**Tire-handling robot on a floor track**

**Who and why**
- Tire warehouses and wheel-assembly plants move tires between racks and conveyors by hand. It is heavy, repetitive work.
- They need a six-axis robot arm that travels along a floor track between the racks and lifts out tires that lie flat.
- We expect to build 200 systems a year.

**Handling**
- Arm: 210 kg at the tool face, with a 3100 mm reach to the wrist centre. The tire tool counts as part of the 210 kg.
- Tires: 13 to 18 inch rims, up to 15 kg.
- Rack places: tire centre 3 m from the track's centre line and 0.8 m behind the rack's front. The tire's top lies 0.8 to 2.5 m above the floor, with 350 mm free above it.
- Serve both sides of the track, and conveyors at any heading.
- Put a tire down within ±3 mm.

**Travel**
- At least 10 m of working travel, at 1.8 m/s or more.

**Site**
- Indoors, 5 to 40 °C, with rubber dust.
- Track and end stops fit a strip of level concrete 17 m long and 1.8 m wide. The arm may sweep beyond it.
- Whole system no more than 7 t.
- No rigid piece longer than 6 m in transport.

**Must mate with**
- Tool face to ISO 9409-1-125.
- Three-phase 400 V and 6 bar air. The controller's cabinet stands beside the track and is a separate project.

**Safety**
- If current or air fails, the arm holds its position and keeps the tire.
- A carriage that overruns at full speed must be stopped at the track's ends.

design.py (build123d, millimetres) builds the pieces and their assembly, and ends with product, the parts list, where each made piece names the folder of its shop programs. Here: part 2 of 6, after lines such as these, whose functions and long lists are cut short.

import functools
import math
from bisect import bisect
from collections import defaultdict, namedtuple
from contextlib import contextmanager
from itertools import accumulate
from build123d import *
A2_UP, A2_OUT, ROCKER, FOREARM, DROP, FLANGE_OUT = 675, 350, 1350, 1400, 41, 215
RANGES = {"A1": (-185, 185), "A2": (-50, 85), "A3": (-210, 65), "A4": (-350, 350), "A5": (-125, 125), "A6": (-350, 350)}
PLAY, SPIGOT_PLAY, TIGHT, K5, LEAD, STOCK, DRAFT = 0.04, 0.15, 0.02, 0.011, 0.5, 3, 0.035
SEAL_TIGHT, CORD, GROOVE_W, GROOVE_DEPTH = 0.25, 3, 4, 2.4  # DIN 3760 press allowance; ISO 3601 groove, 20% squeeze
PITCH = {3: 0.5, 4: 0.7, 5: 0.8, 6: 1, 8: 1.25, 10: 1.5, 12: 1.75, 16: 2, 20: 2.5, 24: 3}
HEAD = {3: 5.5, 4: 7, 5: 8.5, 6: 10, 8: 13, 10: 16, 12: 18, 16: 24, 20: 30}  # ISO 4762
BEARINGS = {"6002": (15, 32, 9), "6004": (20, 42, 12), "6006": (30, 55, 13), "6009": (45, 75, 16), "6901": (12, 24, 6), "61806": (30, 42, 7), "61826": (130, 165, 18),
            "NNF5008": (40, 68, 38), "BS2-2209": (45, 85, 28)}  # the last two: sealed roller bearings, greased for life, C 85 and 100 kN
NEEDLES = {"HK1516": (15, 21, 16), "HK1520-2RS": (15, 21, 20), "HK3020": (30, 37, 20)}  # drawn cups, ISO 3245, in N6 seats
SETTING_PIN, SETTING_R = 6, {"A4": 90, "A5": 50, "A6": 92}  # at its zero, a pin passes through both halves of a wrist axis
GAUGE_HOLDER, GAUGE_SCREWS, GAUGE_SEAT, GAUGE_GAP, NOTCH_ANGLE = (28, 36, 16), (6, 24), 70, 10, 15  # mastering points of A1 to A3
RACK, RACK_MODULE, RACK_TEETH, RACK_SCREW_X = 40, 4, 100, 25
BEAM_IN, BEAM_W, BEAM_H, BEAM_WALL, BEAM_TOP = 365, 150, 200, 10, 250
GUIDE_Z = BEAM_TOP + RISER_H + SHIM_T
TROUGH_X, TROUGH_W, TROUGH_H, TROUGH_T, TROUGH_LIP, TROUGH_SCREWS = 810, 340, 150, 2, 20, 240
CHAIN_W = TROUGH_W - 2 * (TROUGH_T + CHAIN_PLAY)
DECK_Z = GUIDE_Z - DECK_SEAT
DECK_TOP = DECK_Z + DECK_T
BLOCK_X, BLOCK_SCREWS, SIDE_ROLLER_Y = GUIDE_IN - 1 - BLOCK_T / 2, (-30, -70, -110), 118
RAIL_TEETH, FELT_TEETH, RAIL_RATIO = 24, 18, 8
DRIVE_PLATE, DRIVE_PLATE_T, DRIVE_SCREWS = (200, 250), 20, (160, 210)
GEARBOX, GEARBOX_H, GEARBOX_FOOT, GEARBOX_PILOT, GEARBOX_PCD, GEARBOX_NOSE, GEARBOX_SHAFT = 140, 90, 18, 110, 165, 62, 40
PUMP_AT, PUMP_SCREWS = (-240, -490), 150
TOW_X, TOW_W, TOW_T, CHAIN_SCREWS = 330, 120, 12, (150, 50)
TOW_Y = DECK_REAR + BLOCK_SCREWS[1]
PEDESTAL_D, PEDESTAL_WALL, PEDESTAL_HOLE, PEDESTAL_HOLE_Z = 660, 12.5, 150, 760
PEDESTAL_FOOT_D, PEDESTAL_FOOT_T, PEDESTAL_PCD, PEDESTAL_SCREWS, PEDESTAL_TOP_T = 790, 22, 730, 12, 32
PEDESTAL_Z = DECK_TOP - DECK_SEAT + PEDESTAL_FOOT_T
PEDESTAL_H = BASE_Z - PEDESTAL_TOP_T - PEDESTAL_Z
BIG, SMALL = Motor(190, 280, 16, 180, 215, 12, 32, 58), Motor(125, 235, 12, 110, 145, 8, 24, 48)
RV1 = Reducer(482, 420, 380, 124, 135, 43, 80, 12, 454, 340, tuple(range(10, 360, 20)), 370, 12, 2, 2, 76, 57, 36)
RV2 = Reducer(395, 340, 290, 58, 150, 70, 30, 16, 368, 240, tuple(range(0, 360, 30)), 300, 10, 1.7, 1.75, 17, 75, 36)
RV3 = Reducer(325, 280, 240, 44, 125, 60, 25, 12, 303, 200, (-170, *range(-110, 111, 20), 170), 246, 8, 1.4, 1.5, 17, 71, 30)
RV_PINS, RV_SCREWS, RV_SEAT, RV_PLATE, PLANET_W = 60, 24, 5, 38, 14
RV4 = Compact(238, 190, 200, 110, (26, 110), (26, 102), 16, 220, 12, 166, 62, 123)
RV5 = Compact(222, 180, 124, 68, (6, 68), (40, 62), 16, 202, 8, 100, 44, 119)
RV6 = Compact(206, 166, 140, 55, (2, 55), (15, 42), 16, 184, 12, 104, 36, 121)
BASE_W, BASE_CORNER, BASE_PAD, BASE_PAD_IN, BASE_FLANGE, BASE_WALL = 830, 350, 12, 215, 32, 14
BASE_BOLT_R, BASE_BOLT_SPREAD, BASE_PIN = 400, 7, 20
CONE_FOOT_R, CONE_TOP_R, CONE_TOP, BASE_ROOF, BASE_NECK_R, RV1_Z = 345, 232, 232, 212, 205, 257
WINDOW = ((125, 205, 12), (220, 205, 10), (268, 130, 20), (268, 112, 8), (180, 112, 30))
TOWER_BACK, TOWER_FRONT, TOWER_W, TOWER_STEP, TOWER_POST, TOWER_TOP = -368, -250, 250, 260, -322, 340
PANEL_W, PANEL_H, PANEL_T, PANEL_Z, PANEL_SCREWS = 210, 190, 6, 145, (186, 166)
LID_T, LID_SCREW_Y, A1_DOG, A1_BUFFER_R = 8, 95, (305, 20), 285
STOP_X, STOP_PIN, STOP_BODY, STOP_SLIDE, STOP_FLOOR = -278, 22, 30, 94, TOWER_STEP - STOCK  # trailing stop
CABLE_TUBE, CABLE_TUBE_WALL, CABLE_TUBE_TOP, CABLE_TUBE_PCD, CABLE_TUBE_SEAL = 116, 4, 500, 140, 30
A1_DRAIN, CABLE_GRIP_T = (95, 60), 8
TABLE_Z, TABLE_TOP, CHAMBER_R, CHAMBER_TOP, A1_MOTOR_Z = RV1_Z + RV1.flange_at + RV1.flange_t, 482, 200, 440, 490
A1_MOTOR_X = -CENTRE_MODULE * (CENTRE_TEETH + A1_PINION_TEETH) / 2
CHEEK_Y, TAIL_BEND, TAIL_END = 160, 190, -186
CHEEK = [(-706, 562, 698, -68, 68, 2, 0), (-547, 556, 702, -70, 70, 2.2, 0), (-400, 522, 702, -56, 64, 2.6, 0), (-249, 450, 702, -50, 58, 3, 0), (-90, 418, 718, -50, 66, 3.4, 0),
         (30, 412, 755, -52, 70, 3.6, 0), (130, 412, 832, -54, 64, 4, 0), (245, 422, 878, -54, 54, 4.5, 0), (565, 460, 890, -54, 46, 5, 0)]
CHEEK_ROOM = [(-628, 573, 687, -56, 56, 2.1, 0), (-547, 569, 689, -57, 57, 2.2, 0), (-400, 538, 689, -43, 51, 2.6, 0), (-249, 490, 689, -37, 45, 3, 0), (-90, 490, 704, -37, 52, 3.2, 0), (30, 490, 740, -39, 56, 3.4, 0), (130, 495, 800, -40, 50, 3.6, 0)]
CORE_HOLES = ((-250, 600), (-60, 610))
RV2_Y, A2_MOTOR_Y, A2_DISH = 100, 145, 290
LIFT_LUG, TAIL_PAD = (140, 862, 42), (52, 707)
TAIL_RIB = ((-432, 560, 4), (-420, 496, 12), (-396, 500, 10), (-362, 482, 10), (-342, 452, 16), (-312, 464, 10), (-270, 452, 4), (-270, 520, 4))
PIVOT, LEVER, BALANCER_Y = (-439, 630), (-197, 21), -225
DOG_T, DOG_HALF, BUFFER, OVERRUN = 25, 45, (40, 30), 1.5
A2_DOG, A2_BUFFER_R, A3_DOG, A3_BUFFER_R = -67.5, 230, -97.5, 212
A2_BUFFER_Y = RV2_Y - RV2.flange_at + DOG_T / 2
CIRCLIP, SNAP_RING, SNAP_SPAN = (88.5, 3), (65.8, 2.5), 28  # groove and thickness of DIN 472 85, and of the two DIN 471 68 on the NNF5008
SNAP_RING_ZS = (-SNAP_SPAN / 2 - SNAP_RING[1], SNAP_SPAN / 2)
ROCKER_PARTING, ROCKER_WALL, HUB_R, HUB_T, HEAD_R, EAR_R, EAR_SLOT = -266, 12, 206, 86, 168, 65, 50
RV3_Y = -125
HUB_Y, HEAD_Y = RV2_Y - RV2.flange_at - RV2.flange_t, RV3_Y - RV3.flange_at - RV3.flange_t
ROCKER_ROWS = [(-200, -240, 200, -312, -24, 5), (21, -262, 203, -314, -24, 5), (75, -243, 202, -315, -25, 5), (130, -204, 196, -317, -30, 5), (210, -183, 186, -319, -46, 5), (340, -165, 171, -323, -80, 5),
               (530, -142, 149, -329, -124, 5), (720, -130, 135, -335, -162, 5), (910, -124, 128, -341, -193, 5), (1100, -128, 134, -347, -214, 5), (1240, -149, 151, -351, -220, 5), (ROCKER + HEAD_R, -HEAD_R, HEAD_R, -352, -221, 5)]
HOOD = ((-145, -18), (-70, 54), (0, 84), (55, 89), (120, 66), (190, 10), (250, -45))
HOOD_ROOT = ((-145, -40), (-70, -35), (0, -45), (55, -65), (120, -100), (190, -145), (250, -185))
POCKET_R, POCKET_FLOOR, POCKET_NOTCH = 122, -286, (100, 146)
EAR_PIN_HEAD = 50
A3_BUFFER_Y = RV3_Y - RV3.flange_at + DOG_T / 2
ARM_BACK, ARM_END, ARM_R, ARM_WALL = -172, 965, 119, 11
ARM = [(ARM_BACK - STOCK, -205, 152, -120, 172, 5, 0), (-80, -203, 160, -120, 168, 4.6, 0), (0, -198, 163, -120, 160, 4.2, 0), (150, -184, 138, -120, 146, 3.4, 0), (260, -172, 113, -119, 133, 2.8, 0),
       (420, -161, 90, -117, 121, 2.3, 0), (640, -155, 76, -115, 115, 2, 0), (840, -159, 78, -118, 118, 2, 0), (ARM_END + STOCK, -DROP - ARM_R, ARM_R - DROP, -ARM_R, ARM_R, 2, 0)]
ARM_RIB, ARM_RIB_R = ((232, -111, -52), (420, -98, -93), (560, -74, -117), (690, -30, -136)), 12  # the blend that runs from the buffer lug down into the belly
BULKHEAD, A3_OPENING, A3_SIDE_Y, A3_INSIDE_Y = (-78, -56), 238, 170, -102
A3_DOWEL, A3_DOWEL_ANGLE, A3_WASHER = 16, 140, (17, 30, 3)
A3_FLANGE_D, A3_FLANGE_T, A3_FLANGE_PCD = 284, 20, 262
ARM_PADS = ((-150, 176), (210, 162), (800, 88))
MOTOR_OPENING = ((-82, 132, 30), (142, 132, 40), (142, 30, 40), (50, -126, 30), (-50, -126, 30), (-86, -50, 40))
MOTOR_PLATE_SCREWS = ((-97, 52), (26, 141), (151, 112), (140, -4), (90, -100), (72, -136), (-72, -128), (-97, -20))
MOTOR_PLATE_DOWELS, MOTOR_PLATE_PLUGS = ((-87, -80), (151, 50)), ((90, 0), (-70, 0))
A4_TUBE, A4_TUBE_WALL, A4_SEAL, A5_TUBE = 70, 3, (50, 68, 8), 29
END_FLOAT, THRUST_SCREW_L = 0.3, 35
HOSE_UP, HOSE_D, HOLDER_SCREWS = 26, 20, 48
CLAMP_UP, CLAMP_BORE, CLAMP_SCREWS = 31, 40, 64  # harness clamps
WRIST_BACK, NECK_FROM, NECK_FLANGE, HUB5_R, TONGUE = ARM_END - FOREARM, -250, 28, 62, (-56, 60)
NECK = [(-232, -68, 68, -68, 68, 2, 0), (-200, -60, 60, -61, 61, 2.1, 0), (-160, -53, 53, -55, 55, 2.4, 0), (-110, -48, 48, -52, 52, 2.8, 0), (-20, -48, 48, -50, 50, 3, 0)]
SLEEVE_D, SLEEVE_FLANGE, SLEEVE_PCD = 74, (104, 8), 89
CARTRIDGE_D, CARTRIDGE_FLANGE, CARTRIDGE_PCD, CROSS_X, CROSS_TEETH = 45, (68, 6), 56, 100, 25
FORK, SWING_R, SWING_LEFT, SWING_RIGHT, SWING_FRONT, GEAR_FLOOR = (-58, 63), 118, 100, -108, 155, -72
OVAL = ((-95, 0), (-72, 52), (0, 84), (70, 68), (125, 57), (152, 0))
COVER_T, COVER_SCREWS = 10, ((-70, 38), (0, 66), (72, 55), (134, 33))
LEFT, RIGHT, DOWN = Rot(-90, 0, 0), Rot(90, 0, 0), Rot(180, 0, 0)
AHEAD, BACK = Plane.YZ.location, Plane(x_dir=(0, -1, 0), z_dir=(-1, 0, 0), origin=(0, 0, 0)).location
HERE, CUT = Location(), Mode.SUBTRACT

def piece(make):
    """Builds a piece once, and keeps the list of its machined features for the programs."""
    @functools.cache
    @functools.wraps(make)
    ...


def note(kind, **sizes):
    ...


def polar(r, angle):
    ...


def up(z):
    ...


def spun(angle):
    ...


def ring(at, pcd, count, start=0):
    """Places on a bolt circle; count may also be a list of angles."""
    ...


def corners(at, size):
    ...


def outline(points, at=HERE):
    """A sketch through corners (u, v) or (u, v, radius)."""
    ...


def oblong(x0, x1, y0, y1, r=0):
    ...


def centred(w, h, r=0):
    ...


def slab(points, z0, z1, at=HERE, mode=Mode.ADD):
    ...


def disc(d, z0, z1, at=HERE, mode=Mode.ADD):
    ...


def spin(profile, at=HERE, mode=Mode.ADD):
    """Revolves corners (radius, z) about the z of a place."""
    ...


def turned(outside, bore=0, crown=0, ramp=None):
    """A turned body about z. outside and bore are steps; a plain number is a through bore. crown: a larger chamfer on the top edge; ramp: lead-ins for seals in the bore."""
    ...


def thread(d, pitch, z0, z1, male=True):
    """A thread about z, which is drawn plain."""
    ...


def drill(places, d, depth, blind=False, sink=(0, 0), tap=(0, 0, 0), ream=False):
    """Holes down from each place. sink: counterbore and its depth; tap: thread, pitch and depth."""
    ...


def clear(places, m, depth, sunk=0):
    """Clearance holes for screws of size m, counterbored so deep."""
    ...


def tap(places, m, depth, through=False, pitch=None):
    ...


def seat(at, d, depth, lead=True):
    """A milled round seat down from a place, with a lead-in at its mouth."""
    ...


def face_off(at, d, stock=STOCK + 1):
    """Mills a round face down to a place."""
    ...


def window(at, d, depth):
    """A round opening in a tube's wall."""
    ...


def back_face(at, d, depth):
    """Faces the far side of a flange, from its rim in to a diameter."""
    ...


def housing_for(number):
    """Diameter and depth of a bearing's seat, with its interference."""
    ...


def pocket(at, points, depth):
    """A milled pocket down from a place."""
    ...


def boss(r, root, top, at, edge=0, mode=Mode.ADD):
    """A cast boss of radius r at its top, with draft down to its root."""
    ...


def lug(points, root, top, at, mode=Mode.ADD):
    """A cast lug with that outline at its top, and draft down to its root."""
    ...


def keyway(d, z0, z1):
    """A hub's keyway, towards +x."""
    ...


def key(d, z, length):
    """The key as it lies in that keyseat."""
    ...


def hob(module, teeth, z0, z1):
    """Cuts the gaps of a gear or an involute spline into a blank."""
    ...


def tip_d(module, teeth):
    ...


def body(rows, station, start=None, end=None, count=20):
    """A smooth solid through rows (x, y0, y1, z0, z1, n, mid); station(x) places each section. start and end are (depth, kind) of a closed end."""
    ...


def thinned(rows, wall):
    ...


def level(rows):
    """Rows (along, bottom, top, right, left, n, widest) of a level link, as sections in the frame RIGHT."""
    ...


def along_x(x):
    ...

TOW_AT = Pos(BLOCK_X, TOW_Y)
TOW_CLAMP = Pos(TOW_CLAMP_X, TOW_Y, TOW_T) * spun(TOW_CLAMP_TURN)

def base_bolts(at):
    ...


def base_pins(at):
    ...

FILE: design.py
@piece
def make_gearbox_case():
    with BuildPart() as p:
        slab(centred(GEARBOX, GEARBOX, 10), 0, GEARBOX_FOOT)
        turned((-GEARBOX_NOSE, GEARBOX_PILOT - PLAY, 0, GEARBOX - 4, GEARBOX_H - 25))
        slab(centred(BIG.side, BIG.side, 25), GEARBOX_H - 26, GEARBOX_H)
        seat(up(GEARBOX_H), BIG.pilot, 5)
        spin([(0, -GEARBOX_NOSE), (25.05, -GEARBOX_NOSE), (25.05, -48), (45.05, -48), (45.05, 20), (30.05, 20), (30.05, 60), (26, 60), (26, GEARBOX_H), (0, GEARBOX_H)], mode=CUT)
        tap(ring(DOWN, GEARBOX_PCD, 4, 45), 10, GEARBOX_FOOT, through=True)
        tap(ring(up(GEARBOX_H), BIG.pcd, 4, 45), BIG.screw, 26, through=True)
    return p.part


RAIL_PINION_HUB, RAIL_PINION_LIFT = 22, 2
RAIL_PINION_Z = BEAM_TOP + RAIL_PINION_LIFT + RACK + RAIL_PINION_HUB - DECK_TOP - DRIVE_PLATE_T


@piece
def make_gearbox_output():
    end = RAIL_PINION_Z - RAIL_PINION_HUB - RACK + 1
    with BuildPart() as p:
        turned((end, GEARBOX_SHAFT + K5, RAIL_PINION_Z, 50, -47.95, 90, 19.95))
        tap([up(end) * DOWN], 16, 36)  # DIN 332 centre
        key(GEARBOX_SHAFT, (end + RAIL_PINION_Z) / 2, 56)
    return p.part


@piece
def make_gearbox_input():
    with BuildPart() as p:
        turned((20.05, 60, 59.95, 50, GEARBOX_H - 7), (20.05, 0, GEARBOX_H - BIG.shaft_l - 2, BIG.shaft, GEARBOX_H - 7))
        keyway(BIG.shaft, GEARBOX_H - BIG.shaft_l, GEARBOX_H)
    return p.part


@piece
def make_felt_pinion():
    with BuildPart() as p:
        turned((0, tip_d(RACK_MODULE, FELT_TEETH), 30), 16.2)
        hob(RACK_MODULE, FELT_TEETH, 0, 30)
        turned((30, 30, GUIDE_Z - BEAM_TOP - 5.3), 16.2)
    return p.part


@piece
def make_felt_axle():
    foot = BEAM_TOP + 5 - DECK_Z
    with BuildPart() as p:
        turned((foot - 8, 26, foot, 16, 0, 9.5, 4, 12, 22))
        thread(12, PITCH[12], 22, 4)
        drill([up(22)], 4, 38, blind=True)
        drill([Pos(8, 0, -12) * AHEAD], 3, 7)
        drill([Pos(13, 0, foot - 4) * AHEAD], 4, 26)
    return p.part


@piece
def make_grease_pump():
    with BuildPart() as p:
        slab(centred(PUMP_SCREWS + 26, 110, 10), 0, 6)
        slab(centred(124, 130, 16), 6, 110)
        spin([(0, 110), (56, 110), (56, 235), (62, 235), (62, 262, 8), (0, 262)])
        disc(20, 0, 78, up(50) * LEFT * Rot(0, 90, 0))
        clear(ring(up(6), PUMP_SCREWS, 2), 8, 6)
    return p.part


@piece
def make_proximity_switch(d, reach):
    """A threaded barrel that hangs so far under its hexagon, with an M12 plug on top."""
    with BuildPart() as p:
        turned((-reach, d, 0, 12, 24))
        slab(hexagon(d + 6), 0, 6)
        thread(d, 1, 0, -reach)
    return p.part


@piece
def make_tow_plate():
    with BuildPart() as p:
        slab(oblong(TOW_X, TROUGH_X + CHAIN_W / 2 + 10, TOW_Y - TOW_W / 2, TOW_Y + TOW_W / 2, 10), 0, TOW_T, TOW_AT.inverse())
        clear([Pos(0, y - BLOCK_SCREWS[1], TOW_T) for y in BLOCK_SCREWS], 16, TOW_T)
        tap(corners(TOW_AT.inverse() * Pos(TROUGH_X, TOW_Y, TOW_T), CHAIN_SCREWS), 8, TOW_T, through=True)
        tap(clamp_screws(TOW_AT.inverse() * TOW_CLAMP), 6, TOW_T, through=True)
    return p.part


@piece
def make_pedestal_tube():
    with BuildPart() as p:
        disc(PEDESTAL_D, 0, PEDESTAL_H)
        disc(PEDESTAL_D - 2 * PEDESTAL_WALL, 0, PEDESTAL_H, mode=CUT)
        for angle in range(0, 360, 90):
            window(spun(angle) * Pos(PEDESTAL_D / 2 + 1, 0, PEDESTAL_HOLE_Z - PEDESTAL_Z) * AHEAD, PEDESTAL_HOLE, 23)
    return p.part


@piece
def make_pedestal_foot():
    """z points to the deck."""
    with BuildPart() as p:
        disc(PEDESTAL_FOOT_D, 0, PEDESTAL_FOOT_T + STOCK)
        disc(PEDESTAL_D - 60, 0, PEDESTAL_FOOT_T + STOCK, mode=CUT)
        face_off(up(PEDESTAL_FOOT_T), PEDESTAL_FOOT_D + 10, STOCK)
        clear(ring(up(PEDESTAL_FOOT_T), PEDESTAL_PCD, PEDESTAL_SCREWS, 15), 20, PEDESTAL_FOOT_T)
    return p.part


@piece
def make_pedestal_top():
    with BuildPart() as p:
        slab(centred(BASE_W, BASE_W, BASE_CORNER), 0, PEDESTAL_TOP_T + STOCK)
        disc(PEDESTAL_D - 110, 0, PEDESTAL_TOP_T + STOCK, mode=CUT)
        face_off(up(PEDESTAL_TOP_T), 1.1 * BASE_W, STOCK)
        tap(base_bolts(up(PEDESTAL_TOP_T)), 24, PEDESTAL_TOP_T, through=True)
        drill(base_pins(up(PEDESTAL_TOP_T)), BASE_PIN, PEDESTAL_TOP_T, ream=True)
    return p.part


@piece
def make_sword_pin(d, length, sunk):
    """What stands out of its seat touches only along y, so it sets a part's heading and leaves the pitch free."""
    r, relief = d / 2, d / 10
    out = r + relief / 2
    with BuildPart() as p:
        spin([(0, 0), (r - relief / 2, 0), (r + K5, relief), (r + K5, sunk - 1), (r, sunk), (r, length - 3 * relief), (r - relief, length), (0, length)])
        for angle in (0, 180):
            slab([(relief, -out), (out, -out), (out, out), (relief, out), (r - relief, 0)], sunk, length, spun(angle), CUT)
    return p.part


# ---------------------------------------------------------------- castings

def case_screws(rv, at):
    return ring(at, rv.case_pcd, RV_SCREWS)


def carrier_screws(rv, at):
    return ring(at, rv.carrier_pcd, rv.carrier_angles)


def motor_screws(motor, at):
    return ring(at, motor.pcd, 4, 45)


def motor_seat(motor, at, through=0, depth=5):
    seat(at, motor.pilot, depth)
    tap(motor_screws(motor, at), motor.screw, through or 2 * motor.screw, through=bool(through))


def clamp_screws(at):
    return ring(at, CLAMP_SCREWS, 2, 90)


def gauge_screws(at):
    return ring(at * Pos(GAUGE_SCREWS[0], 0), GAUGE_SCREWS[1], 2, 90)


def gauge_place(rv, at):
    """The middle of a gauge holder's foot, beside a reducer's flange."""
    return at * Pos(rv.flange / 2 + GAUGE_GAP + GAUGE_HOLDER[0] / 2, 0)


def setting_hole(axis, at, depth, blind=False):
    drill(ring(at, 2 * SETTING_R[axis], 1, 180 if axis == "A5" else 90), SETTING_PIN, depth, blind, ream=True)


def buffer_places(at, radius, limits):
    """Where the two buffers stand that a dog meets just past its limits; each z points at the dog."""
    return [at * spun(limit + s * OVERRUN) * Pos(radius, s * (DOG_HALF + BUFFER[1])) * Rot(90 * s, 0, 0) for s, limit in zip((-1, 1), limits)]


def buffer_seats(at, radius, limits):
    for s, limit in zip((-1, 1), limits):
        pocket(at * spun(limit + s * OVERRUN) * Pos(radius, s * (DOG_HALF + BUFFER[1] - 14), 30), centred(90, 28, 11), 54)
    tap(buffer_places(at, radius, limits), 10, 18)


TOWER_LEAN = math.degrees(math.atan(DRAFT))
PANEL_AT = Pos(TOWER_BACK - DRAFT * (TOWER_STEP - PANEL_Z), 0, PANEL_Z) * Rot(0, TOWER_LEAN, 0) * BACK
LID_ROW = [Pos((TOWER_BACK + TOWER_POST) / 2 + 3, k * LID_SCREW_Y / 3, TOWER_TOP) for k in range(-3, 4)]
LID_SCREWS, LID_DOWELS, A1_GAUGE_AT = LID_ROW[::2], LID_ROW[1::4], gauge_place(RV1, up(TOWER_TOP + LID_T) * spun(180))
A1_DRAIN_AT = Pos(*polar(*A1_DRAIN), BASE_ROOF) * DOWN


@functools.cache
def base_skin():
    with BuildPart() as p:
        lug(centred(BASE_W, BASE_W, BASE_CORNER), BASE_PAD, BASE_FLANGE + 2, HERE)
        for angle in range(0, 360, 90):
            lug([(BASE_PAD_IN, BASE_PAD_IN, 10), (375, BASE_PAD_IN, 10), (316, 316, 90), (BASE_PAD_IN, 375, 10)], -BASE_PAD, STOCK, spun(angle) * DOWN)
        spin([(0, BASE_PAD), (CONE_FOOT_R + 25, BASE_PAD), (CONE_FOOT_R + 25, BASE_FLANGE), (CONE_FOOT_R, BASE_FLANGE + 6, 20), (CONE_TOP_R, CONE_TOP, 25),
              (BASE_NECK_R + 1, CONE_TOP + 3, 6), (BASE_NECK_R, RV1_Z + RV_SEAT + STOCK), (0, RV1_Z + RV_SEAT + STOCK)])
        lug(oblong(TOWER_BACK, -BASE_NECK_R - 12, -TOWER_W / 2, TOWER_W / 2, 16), BASE_FLANGE, TOWER_STEP, HERE)
        lug(oblong(TOWER_BACK + 4, TOWER_POST, 5 - TOWER_W / 2, TOWER_W / 2 - 5, 12), TOWER_STEP, TOWER_TOP + STOCK, HERE)
    return p.part


@functools.cache
def base_room():
    with BuildPart() as p:
        spin([(0, -50), (CONE_FOOT_R - 22, -50), (CONE_FOOT_R - 16, BASE_PAD), (CONE_FOOT_R - 17, BASE_FLANGE + 6), (CONE_TOP_R - 5, BASE_ROOF - STOCK, 15), (0, BASE_ROOF - STOCK)])
        lug(oblong(TOWER_BACK + BASE_WALL, -150, BASE_WALL - TOWER_W / 2, TOWER_W / 2 - BASE_WALL, 12), BASE_FLANGE + 8, BASE_ROOF - 8, HERE)
        lug(oblong(TOWER_BACK + BASE_WALL + 2, -245, 30 - TOWER_W / 2, TOWER_W / 2 - 30, 12), BASE_ROOF - 20, TOWER_STEP - 22, HERE)
    return p.part


@functools.cache
def base_windows():
    with BuildPart() as p:
        for side in (1, -1):
            slab([(side * x, z, r) for x, z, r in WINDOW], -CONE_FOOT_R, CONE_FOOT_R, RIGHT)
        spin([(0, BASE_FLANGE + 6), (CONE_FOOT_R + 2, BASE_FLANGE + 6), (CONE_TOP_R + 2, CONE_TOP), (0, CONE_TOP)], mode=Mode.INTERSECT)
        slab(centred(BASE_W, TOWER_W + 18), 0, CONE_TOP, mode=CUT)
        slab(centred(PANEL_W - 36, PANEL_H - 38, 6), -25, 1, PANEL_AT)
    return p.part


@piece
def make_base():
    top, roof = up(RV1_Z + RV_SEAT), up(BASE_ROOF) * DOWN
    with BuildPart() as p:
        add(base_skin())
        add([base_room(), base_windows()], mode=CUT)
        note("raw", shape=p.part)
        face_off(DOWN, 1.1 * BASE_W)
        face_off(roof, RV1.carrier_pcd + 36)
        face_off(top, 2 * BASE_NECK_R + 6)
        seat(top, RV1.carrier, RV_SEAT)
        seat(up(RV1_Z), CABLE_TUBE, RV1_Z - BASE_ROOF + 1)
        pocket(up(TOWER_TOP + STOCK), oblong(TOWER_BACK - 10, TOWER_POST + 14, -TOWER_W / 2 - 10, TOWER_W / 2 + 10, 12), STOCK)
        pocket(Pos(STOP_X, 0, TOWER_STEP), centred(STOP_BODY + 6, 2 * STOP_SLIDE + STOP_BODY + 6, 12), STOCK)
        for at in base_bolts(up(BASE_FLANGE)):
            face_off(at, 48)
        clear(base_bolts(up(BASE_FLANGE)), 24, BASE_FLANGE)
        drill(base_pins(up(BASE_FLANGE + 2)), BASE_PIN + PLAY, BASE_FLANGE + 2, ream=True)
        tap(base_pins(up(BASE_FLANGE + 2) * spun(90)), 16, BASE_FLANGE + 2, through=True)  # to jack the base off its pins
        clear(carrier_screws(RV1, up(RV1_Z)), 16, RV1_Z - BASE_ROOF)
        tap(ring(roof, CABLE_TUBE_PCD, 4), 6, 14)
        tap([A1_DRAIN_AT], 18, RV1_Z - BASE_ROOF, through=True, pitch=1.5)
        tap(LID_SCREWS, 10, 22)
        drill(LID_DOWELS, 10, 19, blind=True, ream=True)
        pocket(Pos(STOP_X, 0, STOP_FLOOR), centred(STOP_PIN, 2 * STOP_SLIDE + STOP_PIN, STOP_PIN / 2 - 0.1), 10)
        tap(corners(PANEL_AT, PANEL_SCREWS), 6, 18)
    return p.part


def round_the_tail(s):
    """The cheek runs back past the A1 motor, and curls to the right to carry the balancer."""
    start = PIVOT[0] + TAIL_BEND
    turn = min(max(start - s, 0) / TAIL_BEND, math.pi / 2)
    return Pos(start, CHEEK_Y - TAIL_BEND) * spun(math.degrees(turn)) * Pos(s - start + turn * TAIL_BEND, TAIL_BEND) * RIGHT


SHOULDER = Pos(A2_OUT, 0, A2_UP)
TAIL_AT = Pos(PIVOT[0], TAIL_END, PIVOT[1]) * RIGHT
A1_MOTOR_AT, A2_MOTOR_AT = Pos(A1_MOTOR_X, 0, A1_MOTOR_Z), SHOULDER * Pos(0, A2_MOTOR_Y) * LEFT
A2_STOPS = (SHOULDER * Pos(0, A2_BUFFER_Y) * RIGHT, A2_BUFFER_R, [A2_DOG - a for a in RANGES["A2"][::-1]])
CAROUSEL_CLAMP = Pos(40, -165, A1_MOTOR_Z) * spun(-70)
A2_GAUGE_AT = gauge_place(RV2, A2_STOPS[0] * up(24 - STOCK) * spun(NOTCH_ANGLE))
CAROUSEL_PLUGS = [Pos(110, -50, A1_MOTOR_Z), spun(-90) * Pos(RV1.flange / 2 - 2, 0, TABLE_Z + 50) * AHEAD]


@functools.cache
def carousel_skin():
    r = RV1.flange / 2
    with BuildPart() as p:
        add(body(level(CHEEK), round_the_tail, end=(215, "barrel"), count=40))
        spin([(0, TABLE_Z - STOCK), (r, TABLE_Z - STOCK), (r, TABLE_TOP - 34, 30), (120, TABLE_TOP - 6, 200), (0, TABLE_TOP - 6)])
        lug(centred(BIG.side - 4, BIG.side - 4, 25), TABLE_TOP - 32, A1_MOTOR_Z + STOCK, Pos(A1_MOTOR_X, 0))
        spin([(0, TABLE_Z + 22), (50, TABLE_Z + 22), (BIG.side / 2 - 3, TABLE_TOP - 32), (0, TABLE_TOP - 32)], Pos(A1_MOTOR_X, 0))
        boss(78, CHAMBER_TOP, A1_MOTOR_Z + STOCK, HERE)
        boss(18, -30, STOCK, CAROUSEL_PLUGS[0])
        lug(centred(34, CLAMP_SCREWS + 20, 10), -40, STOCK, CAROUSEL_CLAMP)
        lug(centred(TAIL_PAD[0], TAIL_PAD[0], 6), TAIL_PAD[1] - 20, TAIL_PAD[1], Pos(PIVOT[0], TAIL_END + 36))
        boss(RV2.carrier / 2 + 16, -CHEEK_Y, RV_SEAT + STOCK - RV2_Y, SHOULDER * RIGHT)
        slab(TAIL_RIB, 22 - CHEEK_Y, 42 - CHEEK_Y, RIGHT)
        # chin under the A2 reducer
        loft([outline(points, Pos(0, y) * RIGHT) for y, points in ((150, [(150, 420, 8), (250, 412, 60), (370, 470, 8), (150, 560, 8)]), (62, [(150, 420, 8), (240, 416, 60), (300, 462, 8), (150, 470, 8)]))], ruled=True)
        # horns for the two buffers
        for horn, root in (([(196, -4, 5), (257, -4, 8), (250, 50, 40), (168, 122, 5)], [(150, -4, 5), (204, -4, 8), (198, 45, 40), (140, 100, 5)]),
                           ([(-192, -40, 5), (-254, -48, 8), (-256, 10, 20), (-196, 45, 5)], [(-170, -42, 5), (-275, -54, 8), (-290, 30, 20), (-170, 110, 5)])):
            loft([outline(points, SHOULDER * Pos(0, y) * RIGHT) for y, points in ((A2_BUFFER_Y - 24, horn), (60, horn), (CHEEK_Y + 10, root))], ruled=True)
        disc(RV2.flange + 12, RV_SEAT + STOCK + 1 - RV2_Y, 60, SHOULDER * RIGHT, CUT)
        spin([(0, -22), (LIFT_LUG[2] - 2, -22, 10), (LIFT_LUG[2], 0), (LIFT_LUG[2] - 2, 22, 10), (0, 22)], Pos(LIFT_LUG[0], CHEEK_Y, LIFT_LUG[1]) * LEFT)
        spin([(0, STOCK), (A2_DISH / 2 + 3, STOCK, 6), (A2_DISH / 2 + 16, 90), (0, 90)], A2_MOTOR_AT, CUT)
        lug(oblong(-A2_DISH / 2 - 95, 30 - A2_DISH / 2, -36, 36, 30), -90, -12, A2_MOTOR_AT * DOWN, CUT)  # way for the motor's cables
    return p.part


@functools.cache
def carousel_room():
    with BuildPart() as p:
        add(body(level(CHEEK_ROOM), round_the_tail))
        disc(BEARINGS["BS2-2209"][0] - 2 * STOCK, STOCK - 50, 10, TAIL_AT)
        spin([(A2_DISH / 2 + r, z) for r, z in ((25, -14), (33, -22), (46, -22), (54, -14), (54, 30), (46, 38), (33, 38), (25, 30))], A2_MOTOR_AT)
        slab([(105, 462, 10), (220, 462, 10), (225, 440, 10), (265, 442, 10), (345, 480, 10), (250, 520, 10), (175, 620, 10), (175, 730, 10), (215, 800, 10), (105, 790, 10)], -CHEEK_Y - 24, 30 - CHEEK_Y, RIGHT)
        disc(70, 0, 80, [Pos(x, CHEEK_Y, z) * RIGHT for x, z in CORE_HOLES])
        disc(69, A1_MOTOR_Z - 84, A1_MOTOR_Z + 20, Pos(A1_MOTOR_X, 0))
        disc(CABLE_TUBE + 8, CHAMBER_TOP - 10, A1_MOTOR_Z + 20)
        disc(152, CHAMBER_TOP - 10, CHAMBER_TOP + 15)  # clears the bearing's inner ring
        spin([(0, TABLE_Z - 40), (CHAMBER_R + 3.5, TABLE_Z - 40), (CHAMBER_R + 0.5, CHAMBER_TOP - 12), (CHAMBER_R - 12, CHAMBER_TOP), (0, CHAMBER_TOP)])
    return p.part


@piece
def make_carousel():
    foot, inner = up(TABLE_Z) * DOWN, SHOULDER * Pos(0, RV2_Y - RV_SEAT) * RIGHT
    with BuildPart() as p:
        add(carousel_skin())
        add(carousel_room(), mode=CUT)
        note("raw", shape=p.part)
        face_off(foot, RV1.flange + 6)
        seat(foot, RV1.body, 14)
        seat(up(CHAMBER_TOP) * DOWN, BEARINGS["61826"][1], 12)  # H7: the outer ring slides in, and the pinion's load stands still on it
        tap(case_screws(RV1, foot), RV1.screw, 30)
        pocket(A1_MOTOR_AT * up(STOCK), centred(BIG.side, BIG.side, 20), STOCK)
        face_off(up(A1_MOTOR_Z), 162)
        face_off(CAROUSEL_PLUGS[0], 42)
        face_off(CAROUSEL_CLAMP, CLAMP_SCREWS + 32)
        tap(clamp_screws(CAROUSEL_CLAMP), 6, 12)
        motor_seat(BIG, A1_MOTOR_AT)
        seat(A1_MOTOR_AT * up(-5), 85, 8)
        seat(up(A1_MOTOR_Z), 140, 12)
        tap(CAROUSEL_PLUGS[:1], 18, A1_MOTOR_Z - CHAMBER_TOP, through=True, pitch=1.5)
        face_off(CAROUSEL_PLUGS[1], 26)
        tap(CAROUSEL_PLUGS[1:], 18, 52, through=True, pitch=1.5)
        face_off(inner, RV2.carrier + 40)
        seat(inner, RV2.carrier, RV_SEAT)
        face_off(A2_MOTOR_AT, A2_DISH - 8)
        motor_seat(BIG, A2_MOTOR_AT)
        seat(A2_MOTOR_AT * up(-5), 72, 10)
        seat(A2_MOTOR_AT * up(-15), 62, A2_MOTOR_Y - RV2_Y - 14, lead=False)
        clear(carrier_screws(RV2, A2_MOTOR_AT), 16, A2_MOTOR_Y - RV2_Y, sunk=17)
        pocket(A2_MOTOR_AT, oblong(-4, 4, BIG.pilot / 2 - 6, BIG.side / 2 + 8, 3.9), 5)  # lets out what passes the lip seal
        buffer_seats(*A2_STOPS)
        face_off(A2_GAUGE_AT, GAUGE_SEAT)
        tap(gauge_screws(A2_GAUGE_AT), 4, 10)
        face_off(TAIL_AT, 146)
        seat(TAIL_AT, BEARINGS["BS2-2209"][0], 50)
        tap([TAIL_AT * up(-50)], 16, 28, through=True)
        drill([Pos(LIFT_LUG[0], CHEEK_Y + 22, LIFT_LUG[1] + 8) * LEFT], 25, 44)
    return p.part


def along_rocker(z):
    return Plane((0, 0, z), x_dir=(0, 0, 1), z_dir=(0, 1, 0)).location


HUB_AT, HEAD_AT, EAR_AT = Pos(0, HUB_Y) * LEFT, Pos(0, HEAD_Y, ROCKER) * LEFT, Pos(LEVER[0], BALANCER_Y, LEVER[1]) * RIGHT
EAR_FACE = 72
ROCKER_PLUGS = [Pos(0, HUB_Y - HUB_T, -125) * RIGHT, Pos(0, POCKET_FLOOR, ROCKER + 80) * RIGHT]
# With the rocker laid forward these two are the lowest points of the A2 and A3 oil rooms; with it laid back they take the new oil
ROCKER_DRAINS = [Pos(HUB_R + 2, HUB_Y - 61) * AHEAD, Pos(HEAD_R, HEAD_Y - 51, ROCKER) * AHEAD]
ROCKER_CLAMP = Pos(0, POCKET_FLOOR - 8, ROCKER - 84) * RIGHT * spun(90)
EAR_SEAT = -BEARINGS["NNF5008"][2] / 2


def rocker_body(wall):
    return body(thinned([(*row, ROCKER_PARTING) for row in ROCKER_ROWS], wall), along_rocker, (170, "barrel"), (HEAD_R, "barrel"), count=48)


@functools.cache
def rocker_skin():
    with BuildPart() as p:
        add(rocker_body(0))
        spin([(0, -HUB_T - STOCK), (HUB_R + 2, -HUB_T - STOCK), (HUB_R, STOCK), (0, STOCK)], HUB_AT)
        boss(RV3.flange / 2, ROCKER_PARTING - HEAD_Y, STOCK, HEAD_AT)
        spin([(0, -26), (28, -26, 12), (30, 0), (28, 26, 12), (0, 26)], Pos(0, ROCKER_PARTING, ROCKER + HEAD_R - 8) * LEFT)
        boss(RV2.body / 2 - 12, -10, 72, HUB_AT * DOWN, 5, CUT)
        boss(RV3.body / 2 - 11, -10, 62, HEAD_AT * DOWN, 5, CUT)
        boss(POCKET_R - 3, -100, -STOCK, Pos(0, POCKET_FLOOR, ROCKER) * LEFT, 8, CUT)
        lug(centred(32, CLAMP_SCREWS + 18, 10), -10, STOCK, ROCKER_CLAMP)
    return p.part


@functools.cache
def rocker_room():
    rows = thinned([(*row, ROCKER_PARTING) for row in [(-90, -190, 172, -310, -56, 5), *ROCKER_ROWS[1:-2], (1212, -144, 147, -350, -219, 5)]], ROCKER_WALL)
    with BuildPart() as p:
        add(body(rows, along_rocker, count=30))
        disc(2 * HUB_R - 6, -HUB_T - STOCK, 0, HUB_AT, CUT)
        slab([(-90, -42), (42, -42, 40), (42, 42, 40), (-90, 42)], -75, 120, EAR_AT, CUT)
        disc(RV3.flange + 6, POCKET_FLOOR - HEAD_Y + 6, 0, HEAD_AT, CUT)
    return p.part


def hood_sketch(points, y):
    """All that lies below the ear and the arched edge of the hood."""
    (u, v), r = LEVER, EAR_R
    with BuildSketch(Plane(Pos(0, y) * RIGHT)) as s:
        with BuildLine():
            ear = ThreePointArc((u - r - 12, v - 8), (u, v - r), points[0])
            arch = Spline(*points)
            Polyline(arch @ 1, (points[-1][0], -240), (u - r - 12, -240), ear @ 0)
        make_face()
    return s.sketch


@functools.cache
def rocker_openings():
    """The scoop under the hood, the slot for the rod eye, and the cable way into the notch in the top pocket."""
    with BuildPart() as p:
        loft([hood_sketch(HOOD, -322), hood_sketch(HOOD_ROOT, HUB_Y - HUB_T - STOCK)], ruled=True)
        slab([(66, -90), (48, 32, 30), (-18, 140), (-80, 140), (-80, -90)], -EAR_SLOT / 2, EAR_SLOT / 2, EAR_AT)
        boss(EAR_PIN_HEAD / 2 - 2, -EAR_SLOT / 2 - 1, EAR_SEAT + STOCK, EAR_AT, mode=CUT)
        slab(oblong(-POCKET_NOTCH[0] / 2, POCKET_NOTCH[0] / 2, -POCKET_NOTCH[1], -102, 20), STOCK + 2, 95, Pos(0, POCKET_FLOOR, ROCKER) * RIGHT)
        slab(centred(POCKET_NOTCH[0] - 16, 46, 18), ROCKER - 200, ROCKER - 100, Pos(0, POCKET_FLOOR - 31))
    return p.part

@piece
def make_rocker():
    with BuildPart() as p:
        add(rocker_skin())
        add(rocker_room(), mode=CUT)
        add(rocker_openings(), mode=CUT)
        note("raw", shape=p.part)
        for at, rv, d in ((HUB_AT, RV2, 2 * HUB_R + 8), (HEAD_AT, RV3, RV3.flange + 8)):
            face_off(at, d)
            seat(at, rv.body, rv.length - rv.flange_at - rv.flange_t + 2)
            tap(case_screws(rv, at), rv.screw, 2 * rv.screw)
        face_off(EAR_AT * up(EAR_FACE), EAR_PIN_HEAD + 16, 20)
        seat(EAR_AT * up(EAR_FACE), EAR_PIN_HEAD, EAR_FACE - EAR_SLOT / 2 + 1)
        face_off(EAR_AT * up(EAR_SEAT), EAR_PIN_HEAD - 2)
        drill([EAR_AT * up(EAR_SEAT)], 30, 23, ream=True)
        tap([EAR_AT * up(EAR_SEAT - 23)], 12, 22)
        pocket(ROCKER_CLAMP * up(STOCK), centred(38, CLAMP_SCREWS + 24, 11), STOCK)
        tap(clamp_screws(ROCKER_CLAMP), 6, 12)
        for at, depth in zip(ROCKER_DRAINS, (51, 41)):
            tap([at], 18, depth, through=True, pitch=1.5)
        for at in ROCKER_PLUGS:
            face_off(at, 30)
        tap(ROCKER_PLUGS, 18, 20, through=True, pitch=1.5)
    return p.part


ARM_BACK_AT, ARM_END_AT = Pos(ARM_BACK, 0, -DROP) * AHEAD, Pos(ARM_END, 0, -DROP) * AHEAD
A3_SIDE_AT = Pos(0, A3_SIDE_Y) * LEFT
A3_STOPS = (Pos(0, A3_BUFFER_Y) * RIGHT, A3_BUFFER_R, [A3_DOG + a for a in RANGES["A3"]])
A3_GAUGE_AT = gauge_place(RV3, A3_STOPS[0] * up(24 - STOCK) * spun(NOTCH_ANGLE))
# Two of the carrier's screws lie in the gear room; cutter, washers and key reach them through holes that are then capped
KEY_HOLE_D, KEY_HOLES = 32, [at for at in carrier_screws(RV3, A3_SIDE_AT * up(-12)) if at.position.X < BULKHEAD[0]]
WRIST_BOLTS, WRIST_KEEPERS = ([360 * (k + 0.5) / RV4.screws for k in range(RV4.screws) if (k % 4 == 0) == short] for short in (False, True))


def from_behind(points):
    return [(-p[0], *p[1:]) for p in points]


@functools.cache
def forearm_skin():
    with BuildPart() as p:
        add(body(level(ARM), along_x))
        boss(RV3.carrier / 2 + 14, 60, RV_SEAT + STOCK - RV3_Y, RIGHT)
        boss(A3_FLANGE_D / 2 + 2, 60, A3_SIDE_Y + STOCK, LEFT)
        lug([(174, -40, 5), (246, -64, 8), (232, 50, 100), (206, 142, 8), (150, 88, 5), (180, 30, 80)], 0, 24 - A3_BUFFER_Y, RIGHT)
        loft([Plane(spot, z_dir=(1, 0, 0)) * Face(Wire.make_circle(ARM_RIB_R)) for spot in ARM_RIB])
        for x, top in ARM_PADS:
            lug(centred(40, 70, 8), top - 55, top + STOCK, Pos(x, 0))
    return p.part


@functools.cache
def forearm_room():
    with BuildPart() as p:
        add(body(level(thinned([(ARM_BACK + 27, *ARM[0][1:]), *ARM[1:-1], (ARM_END - 30, *ARM[-1][1:])], ARM_WALL)), along_x))
        disc(RV3.carrier + 24, -A3_INSIDE_Y - STOCK, 140, RIGHT, CUT)
        disc(A3_FLANGE_D, A3_SIDE_Y - 26, 200, LEFT, CUT)
        slab(centred(500, 500), BULKHEAD[0] + 2, BULKHEAD[1], AHEAD, CUT)
        disc(86, BULKHEAD[0] - STOCK, BULKHEAD[1] + 5, up(-DROP) * AHEAD, CUT)
        disc(A3_OPENING - 2 * STOCK, A3_SIDE_Y - 12 + STOCK, A3_SIDE_Y + 40, LEFT)
        # Only ahead of the bulkhead does the opening go through, so the gear room is closed.
        with BuildSketch(Plane(A3_SIDE_AT)):
            Circle(A3_OPENING / 2 - STOCK)
            split(bisect_by=Plane.YZ.offset(BULKHEAD[1]))
        extrude(amount=-70)
        disc(52, BULKHEAD[0] - 10, BULKHEAD[1] + 10, up(-DROP) * AHEAD)
        disc(RV4.body - 2 * STOCK, -50, 70, ARM_END_AT)
        slab(MOTOR_OPENING, -70, 34, ARM_BACK_AT)
    return p.part


@piece
def make_forearm():
    back, side, wall = Pos(ARM_BACK, 0, -DROP) * BACK, Pos(0, RV3_Y - RV_SEAT) * RIGHT, Pos(BULKHEAD[0], 0, -DROP) * BACK
    with BuildPart() as p:
        add(forearm_skin())
        add(forearm_room(), mode=CUT)
        note("raw", shape=p.part)
        face_off(side, RV3.carrier + 36)
        seat(side, RV3.carrier, RV_SEAT)
        seat(side * up(-RV_SEAT), *housing_for("6006"))
        seat(side * up(-RV_SEAT - BEARINGS["6006"][2]), 40, 18)
        clear(carrier_screws(RV3, side * up(-RV_SEAT)), 16, A3_INSIDE_Y - RV3_Y + STOCK)
        drill(ring(side * up(-RV_SEAT), RV3.carrier_pcd, 1, A3_DOWEL_ANGLE), A3_DOWEL, A3_DOWEL + 1, blind=True, ream=True)
        buffer_seats(*A3_STOPS)
        face_off(A3_GAUGE_AT, GAUGE_SEAT)
        tap(gauge_screws(A3_GAUGE_AT), 4, 10)
        face_off(A3_SIDE_AT, A3_FLANGE_D + 12)
        seat(A3_SIDE_AT, A3_OPENING, 12)
        tap(ring(A3_SIDE_AT, A3_FLANGE_PCD, 8, 22.5), 8, 18)
        drill(carrier_screws(RV3, Pos(0, A3_INSIDE_Y + 26) * LEFT), A3_WASHER[1] + 1, 26)
        for at in KEY_HOLES:
            seat(at, KEY_HOLE_D, 18, lead=False)
        face_off(back, 520, STOCK + 0.5)
        tap([back * Pos(*at) for at in from_behind(MOTOR_PLATE_SCREWS)], 8, 18)
        drill([back * Pos(*at) for at in from_behind(MOTOR_PLATE_DOWELS)], 8, 16, blind=True, ream=True)
        face_off(wall, 90)
        seat(wall, *housing_for("6009"))
        seat(wall * up(-BEARINGS["6009"][2]), A4_SEAL[1], A4_SEAL[2] + 1)
        seat(wall * up(-BEARINGS["6009"][2] - A4_SEAL[2] - 1), 58, 3, lead=False)
        face_off(ARM_END_AT, 2 * ARM_R + 10)
        seat(ARM_END_AT, RV4.body, 10)
        tap(ring(ARM_END_AT, RV4.case_pcd, WRIST_BOLTS), 8, 24)
        for x, top in ARM_PADS:
            face_off(Pos(x, 0, top), 84)
            tap(ring(Pos(x, 0, top), HOLDER_SCREWS, 2, 90), 8, 16)
    return p.part


NECK_BACK_AT, TONGUE_RIGHT_AT, TONGUE_LEFT_AT = Pos(NECK_FROM, 0) * BACK, Pos(0, TONGUE[0]) * RIGHT, Pos(0, TONGUE[1]) * LEFT
NECK_PLUGS = [Rot(a, 0, 0) * Pos(-185, 0, 55) for a in (0, 180)]


def output_screws(rv, at):
    return ring(at, rv.carrier_pcd, rv.carrier_screws, 180 / rv.carrier_screws)


def flange_screws(rv, at):
    return ring(at, rv.case_pcd, rv.screws, 180 / rv.screws)


@functools.cache
def wrist_body_skin():
    r, front = RV4.carrier / 2, NECK_FROM + NECK_FLANGE
    with BuildPart() as p:
        add(body(level(NECK), along_x, count=10))
        spin([(0, NECK_FROM - STOCK), (r, NECK_FROM - STOCK), (r, NECK_FROM + 12), (r - 4, front + STOCK), (70, front + STOCK, 4), (58, front + 14), (0, front + 14)], AHEAD)
        spin([(0, TONGUE[0] - STOCK), (HUB5_R - 1, TONGUE[0] - STOCK), (HUB5_R + 1, 0), (HUB5_R - 1, TONGUE[1] + STOCK), (0, TONGUE[1] + STOCK)], LEFT)
    return p.part


@functools.cache
def wrist_body_room():
    with BuildPart() as p:
        spin([(0, NECK_FROM - 60), (SLEEVE_D / 2 - STOCK, NECK_FROM - 60), (SLEEVE_D / 2 - STOCK, NECK_FROM + 52), (SLEEVE_D / 2 + 2, NECK_FROM + 58), (SLEEVE_D / 2 + 2, -20, 3), (0, -20)], AHEAD)
        disc(64, TONGUE[0] - 30, TONGUE[1] + 30, LEFT)
    return p.part


@piece
def make_wrist_body():
    with BuildPart() as p:
        add(wrist_body_skin())
        add(wrist_body_room(), mode=CUT)
        note("raw", shape=p.part)
        face_off(NECK_BACK_AT, RV4.carrier + 6, STOCK + 3)
        seat(NECK_BACK_AT, 130, 4)
        seat(NECK_BACK_AT * up(-4), SLEEVE_FLANGE[0] + 2, SLEEVE_FLANGE[1] + 6)
        seat(NECK_BACK_AT * up(-SLEEVE_FLANGE[1] - 10), SLEEVE_D, 42)
        tap(ring(NECK_BACK_AT * up(-SLEEVE_FLANGE[1] - 10), SLEEVE_PCD, 4, 45), 5, 11)
        clear(output_screws(RV4, NECK_BACK_AT), 10, NECK_FLANGE + 4)
        setting_hole("A4", NECK_BACK_AT, NECK_FLANGE + 4)
        back_face(NECK_BACK_AT * up(-NECK_FLANGE), 146, 4)
        face_off(TONGUE_LEFT_AT, 2 * HUB5_R + 6)
        seat(TONGUE_LEFT_AT, 76, 42)
        tap(output_screws(RV5, TONGUE_LEFT_AT), 10, 16)
        face_off(TONGUE_RIGHT_AT, 2 * HUB5_R + 6)
        seat(TONGUE_RIGHT_AT, *housing_for("6009"))
        setting_hole("A5", TONGUE_RIGHT_AT, 10, blind=True)
        drill([at * up(5) for at in NECK_PLUGS], 17, 5)
        tap(NECK_PLUGS, 10, 18, through=True, pitch=1)
    return p.part


def oval(at, grow=0):
    """The outline of the side cover."""
    half = [Vector(*p) + (Vector(*p) - Vector(30, 0)).normalized() * grow for p in OVAL]
    with BuildSketch(Plane(at)) as s:
        with BuildLine():
            Spline(*half, tangents=((0, 1), (0, -1)))
            mirror(about=Plane.XZ)
        make_face()
    return s.sketch


SWING_LEFT_AT, SWING_RIGHT_AT, SWING_FRONT_AT = Pos(0, SWING_LEFT) * LEFT, Pos(0, SWING_RIGHT) * RIGHT, Pos(SWING_FRONT, 0) * AHEAD
GEAR_FLOOR_AT = Pos(0, GEAR_FLOOR) * RIGHT
CARTRIDGE_SCREWS = (60, 120, 240, 300)


def cover_screws(at):
    return [at * Pos(u, s * v) for u, v in COVER_SCREWS for s in (-1, 1)]


@functools.cache
def swing_skin():
    r = RV6.flange / 2
    with BuildPart() as p:
        spin([(0, FORK[1]), (SWING_R, FORK[1], 8), (SWING_R, SWING_LEFT + STOCK), (0, SWING_LEFT + STOCK)], LEFT)
        loft([outline(oblong(FORK[1] + 1, y, -z, z, 8), Pos(x, 0) * AHEAD) for x, y, z in ((25, SWING_LEFT - 3, 112), (90, SWING_LEFT - 4, 98), (SWING_FRONT - 8, 82, 62))])
        spin([(0, 68), (8, 68), (44, 94), (r - 5.5, 135), (r, 142), (r, SWING_FRONT + STOCK), (0, SWING_FRONT + STOCK)], AHEAD)
        slab([(68, -7), (125, -76, 10), (SWING_FRONT - 6, -76), (SWING_FRONT - 6, 76), (125, 76, 10), (68, 7)], FORK[0] - 6, FORK[1] + 4, LEFT)
        extrude(oval(Pos(0, FORK[0]) * RIGHT, 2), FORK[0] - SWING_RIGHT + STOCK, dir=(0, -1, 0))
    return p.part


@functools.cache
def swing_room():
    with BuildPart() as p:
        disc(RV5.body - 2 * STOCK, FORK[1] - 1, SWING_LEFT + 40, LEFT)
        spin([(0, 82), (18, 82), (72, SWING_FRONT - 20), (72, SWING_FRONT - 11), (RV6.body / 2 - STOCK, SWING_FRONT - 11), (RV6.body / 2 - STOCK, SWING_FRONT + 40), (0, SWING_FRONT + 40)], AHEAD)
        slab(oblong(STOCK - 36, CROSS_X + 36 - STOCK, STOCK - 36, 36 - STOCK, 32), STOCK, 60, GEAR_FLOOR_AT)
        disc(CARTRIDGE_D - 2 * STOCK, -60, 10, GEAR_FLOOR_AT * Pos(CROSS_X, 0))
    return p.part


@piece
def make_swing_housing():
    with BuildPart() as p:
        add(swing_skin())
        add(swing_room(), mode=CUT)
        note("raw", shape=p.part)
        face_off(SWING_LEFT_AT, 2 * SWING_R + 6)
        seat(SWING_LEFT_AT, RV5.body, SWING_LEFT - FORK[1] + 1)
        tap(flange_screws(RV5, SWING_LEFT_AT), 8, 22)
        face_off(SWING_FRONT_AT, RV6.flange + 6)
        seat(SWING_FRONT_AT, RV6.body, 14)
        tap(flange_screws(RV6, SWING_FRONT_AT), 8, 15)
        face_off(SWING_RIGHT_AT * Pos(30, 0), 280)
        pocket(SWING_RIGHT_AT, oblong(-36, CROSS_X + 36, -36, 36, 35), GEAR_FLOOR - SWING_RIGHT)
        seat(GEAR_FLOOR_AT, CARTRIDGE_D, FORK[0] - GEAR_FLOOR + 1)
        seat(GEAR_FLOOR_AT * Pos(CROSS_X, 0), CARTRIDGE_D, 62)
        tap([at for x in (0, CROSS_X) for at in ring(GEAR_FLOOR_AT * Pos(x, 0), CARTRIDGE_PCD, CARTRIDGE_SCREWS)], 4, 9)
        tap([GEAR_FLOOR_AT * Pos(CROSS_X / 2, 0)], 6, FORK[0] - GEAR_FLOOR, through=True)
        tap(cover_screws(SWING_RIGHT_AT), 6, 16)
        setting_hole("A5", SWING_RIGHT_AT, FORK[0] - SWING_RIGHT)
    return p.part


# ---------------------------------------------------------------- standard parts

def hexagon(across_flats):
    return [polar(across_flats / math.sqrt(3), a) for a in range(0, 360, 60)]


def shank(m, length):
    tip = min(0.6, 0.12 * m)
    return [(0, -length), (m / 2 - tip, -length), (m / 2, tip - length), (m / 2, 0)]


@piece
def make_cap_screw(m, length):
    r = HEAD[m] / 2
    with BuildPart() as p:
        spin(shank(m, length) + [(r, 0), (r, 0.9 * m), (0.9 * r, m), (0, m)])
        slab(hexagon(0.8 * m), 0.45 * m, m, mode=CUT)
    return p.part


@piece
def make_hex_bolt(m, length):
    with BuildPart() as p:
        spin(shank(m, length) + [(0, 0)])
        slab(hexagon(1.5 * m), 0, 0.625 * m)
    return p.part


@piece
def make_button_screw(m, length):
    with BuildPart() as p:
        spin(shank(m, length) + [(0.875 * m, 0), (0.875 * m, 0.08 * m), (0.7 * m, 0.36 * m, 0.5 * m), (0.38 * m, 0.55 * m), (0, 0.55 * m)])
        slab(hexagon(0.6 * m), 0.2 * m, m, mode=CUT)
    return p.part


@piece
def make_nut(m, across_flats, height):
    with BuildPart() as p:
        slab(hexagon(across_flats), 0, height)
        disc(m, 0, height, mode=CUT)
    return p.part


@piece
def make_set_screw(m, length):
    with BuildPart() as p:
        spin(shank(m, length) + [(0, 0)])
        slab(hexagon(m / 2), -0.39 * length, 0, mode=CUT)
    return p.part


@piece
def make_thrust_screw():
    """z = 0 is the tip of its ball."""
    with BuildPart() as p:
        spin([(0, 0), (2.8, 0, 2), (2.8, 2.5), (4, 3.5), (4, THRUST_SCREW_L), (0, THRUST_SCREW_L)])
        slab(hexagon(4), THRUST_SCREW_L - 5, THRUST_SCREW_L, mode=CUT)
        thread(8, PITCH[8], THRUST_SCREW_L, 3.5)
    return p.part


@piece
def make_fitting(d, pitch, length, across_flats, height):
    """A screw-in stud with a hexagon and a round head."""
    with BuildPart() as p:
        turned((-length, d, 0, across_flats - 1, height))
        slab(hexagon(across_flats), 0, 6)
        thread(d, pitch, 0, -length)
    return p.part


@piece
def make_plug(d, pitch, collar):
    with BuildPart() as p:
        spin(shank(d, 10) + ([(d / 2 + 2.5, 0), (d / 2 + 2.5, collar)] if collar else []) + [(0, collar)])
        slab(hexagon(d / 2), collar - 5, collar, mode=CUT)
        thread(d, pitch, 0, -10)
    return p.part


@piece
def make_sealing_cap():
    with BuildPart() as p:
        turned((-7, KEY_HOLE_D + SEAL_TIGHT, 0), (-7, KEY_HOLE_D - 4, -2, 0, 0))
    return p.part


@piece
def make_dowel(d, length):
    with BuildPart() as p:
        disc(d, 0, length)
        chamfer(p.edges().filter_by(GeomType.CIRCLE), d / 10)
    return p.part


@piece
def make_key(d, length):
    with BuildPart() as p:
        key(d, 0, length)
    return p.part


@piece
def make_ring(bore, outside, width):
    with BuildPart() as p:
        disc(outside, 0, width)
        disc(bore, 0, width, mode=CUT)
    return p.part


@piece
def make_roller_cage(bore, outside, width):
    pitch, roller = (bore + outside) / 2, (outside - bore) / 2 - PLAY
    with BuildPart() as p:
        turned((0, pitch + roller / 2, width), pitch - roller / 2)
        disc(roller, 2, width - 2, ring(HERE, pitch, 7))
    return p.part


@piece
def make_bearing_ring(number, outer):
    """The inner ring carries the rolling row as one ridge, which runs in the outer ring's raceway"""
    bore, outside, width = BEARINGS[number]
    seat_r, land = (outside if outer else bore) / 2, bore / 2 + 0.16 * (outside - bore) + PLAY * outer
    half = [(seat_r, 0), (land, 0), (land, 0.2 * width), (land + 0.08 * (outside - bore), 0.4 * width)]
    with BuildPart() as p:
        spin(half + [(r, width - z) for r, z in half[::-1]])
        for z in SNAP_RING_ZS if outer and number == "NNF5008" else ():
            spin(oblong(SNAP_RING[0] / 2, outside, width / 2 + z - 0.05, width / 2 + z + SNAP_RING[1] + 0.05), mode=CUT)
    return p.part


@piece
def make_needle_bearing(number):
    """The cup with its lips; the row of needles is drawn as one sleeve"""
    bore, outside, width = NEEDLES[number]
    with BuildPart() as p:
        turned((0, outside, width), (0, bore + 1, 2, bore + PLAY, width - 2, bore + 1, width))
    return p.part


@piece
def make_split_ring(bore, outside, width, gap):
    with BuildPart() as p:
        add(make_ring(bore, outside, width))
        slab(oblong(0, outside, -gap / 2, gap / 2), 0, width, mode=CUT)
    return p.part


@piece
def make_cable_gland():
    with BuildPart() as p:
        spin([(3.25, -8), (6, -8), (6, 0), (7, 0), (7, 3.5), (6, 3.5), (6, 5.5), (8.35, 5.5), (8.35, 16), (6, 22), (3.25, 22)])
        slab(hexagon(15), 0, 3.5)
        disc(6.5, 0, 3.5, mode=CUT)
    return p.part


@piece
def make_lip_seal(bore, outside, width):
    r, big = bore / 2, outside / 2
    t = min(2, (big - r) / 3.5)
    with BuildPart() as p:
        spin([(r + t / 2, width), (big, width), (big, 0), (big - t, 0), (big - t, width - t), (r + 1.5 * t, width - t), (r + 1.25 * t, t / 2), (r + t / 4, t / 2), (r - 0.15 * t, 1.25 * t)])
    return p.part


@piece
def make_o_ring(bore, cord):
    with BuildPart() as p:
        Torus((bore + cord) / 2, cord / 2)
    return p.part


# ---------------------------------------------------------------- servo motors: z = 0 is the flange's face, the shaft points down

def motor_stations(m):
    """Ends of stator, rear shield and brake."""
    return [round(f * m.length) for f in (0.13, 0.52, 0.62, 0.76)]


def motor_outline(m, inset=0):
    a, b = m.side / 2 - inset, round(m.pcd / math.sqrt(8) - 0.75 * HEAD[m.screw]) - inset
    return [tuple(Vector(*c).rotate(Axis.Z, turn))[:2] for turn in range(0, 360, 90) for c in ((a, b), (b + 5, b), (b, b + 5), (b, a))]


def motor_sockets(m):
    """Mouths of the power and the resolver socket."""
    return [Pos(s * m.side / 6, m.side / 2 + 30, round(0.84 * m.length)) * LEFT for s in (-1, 1)]
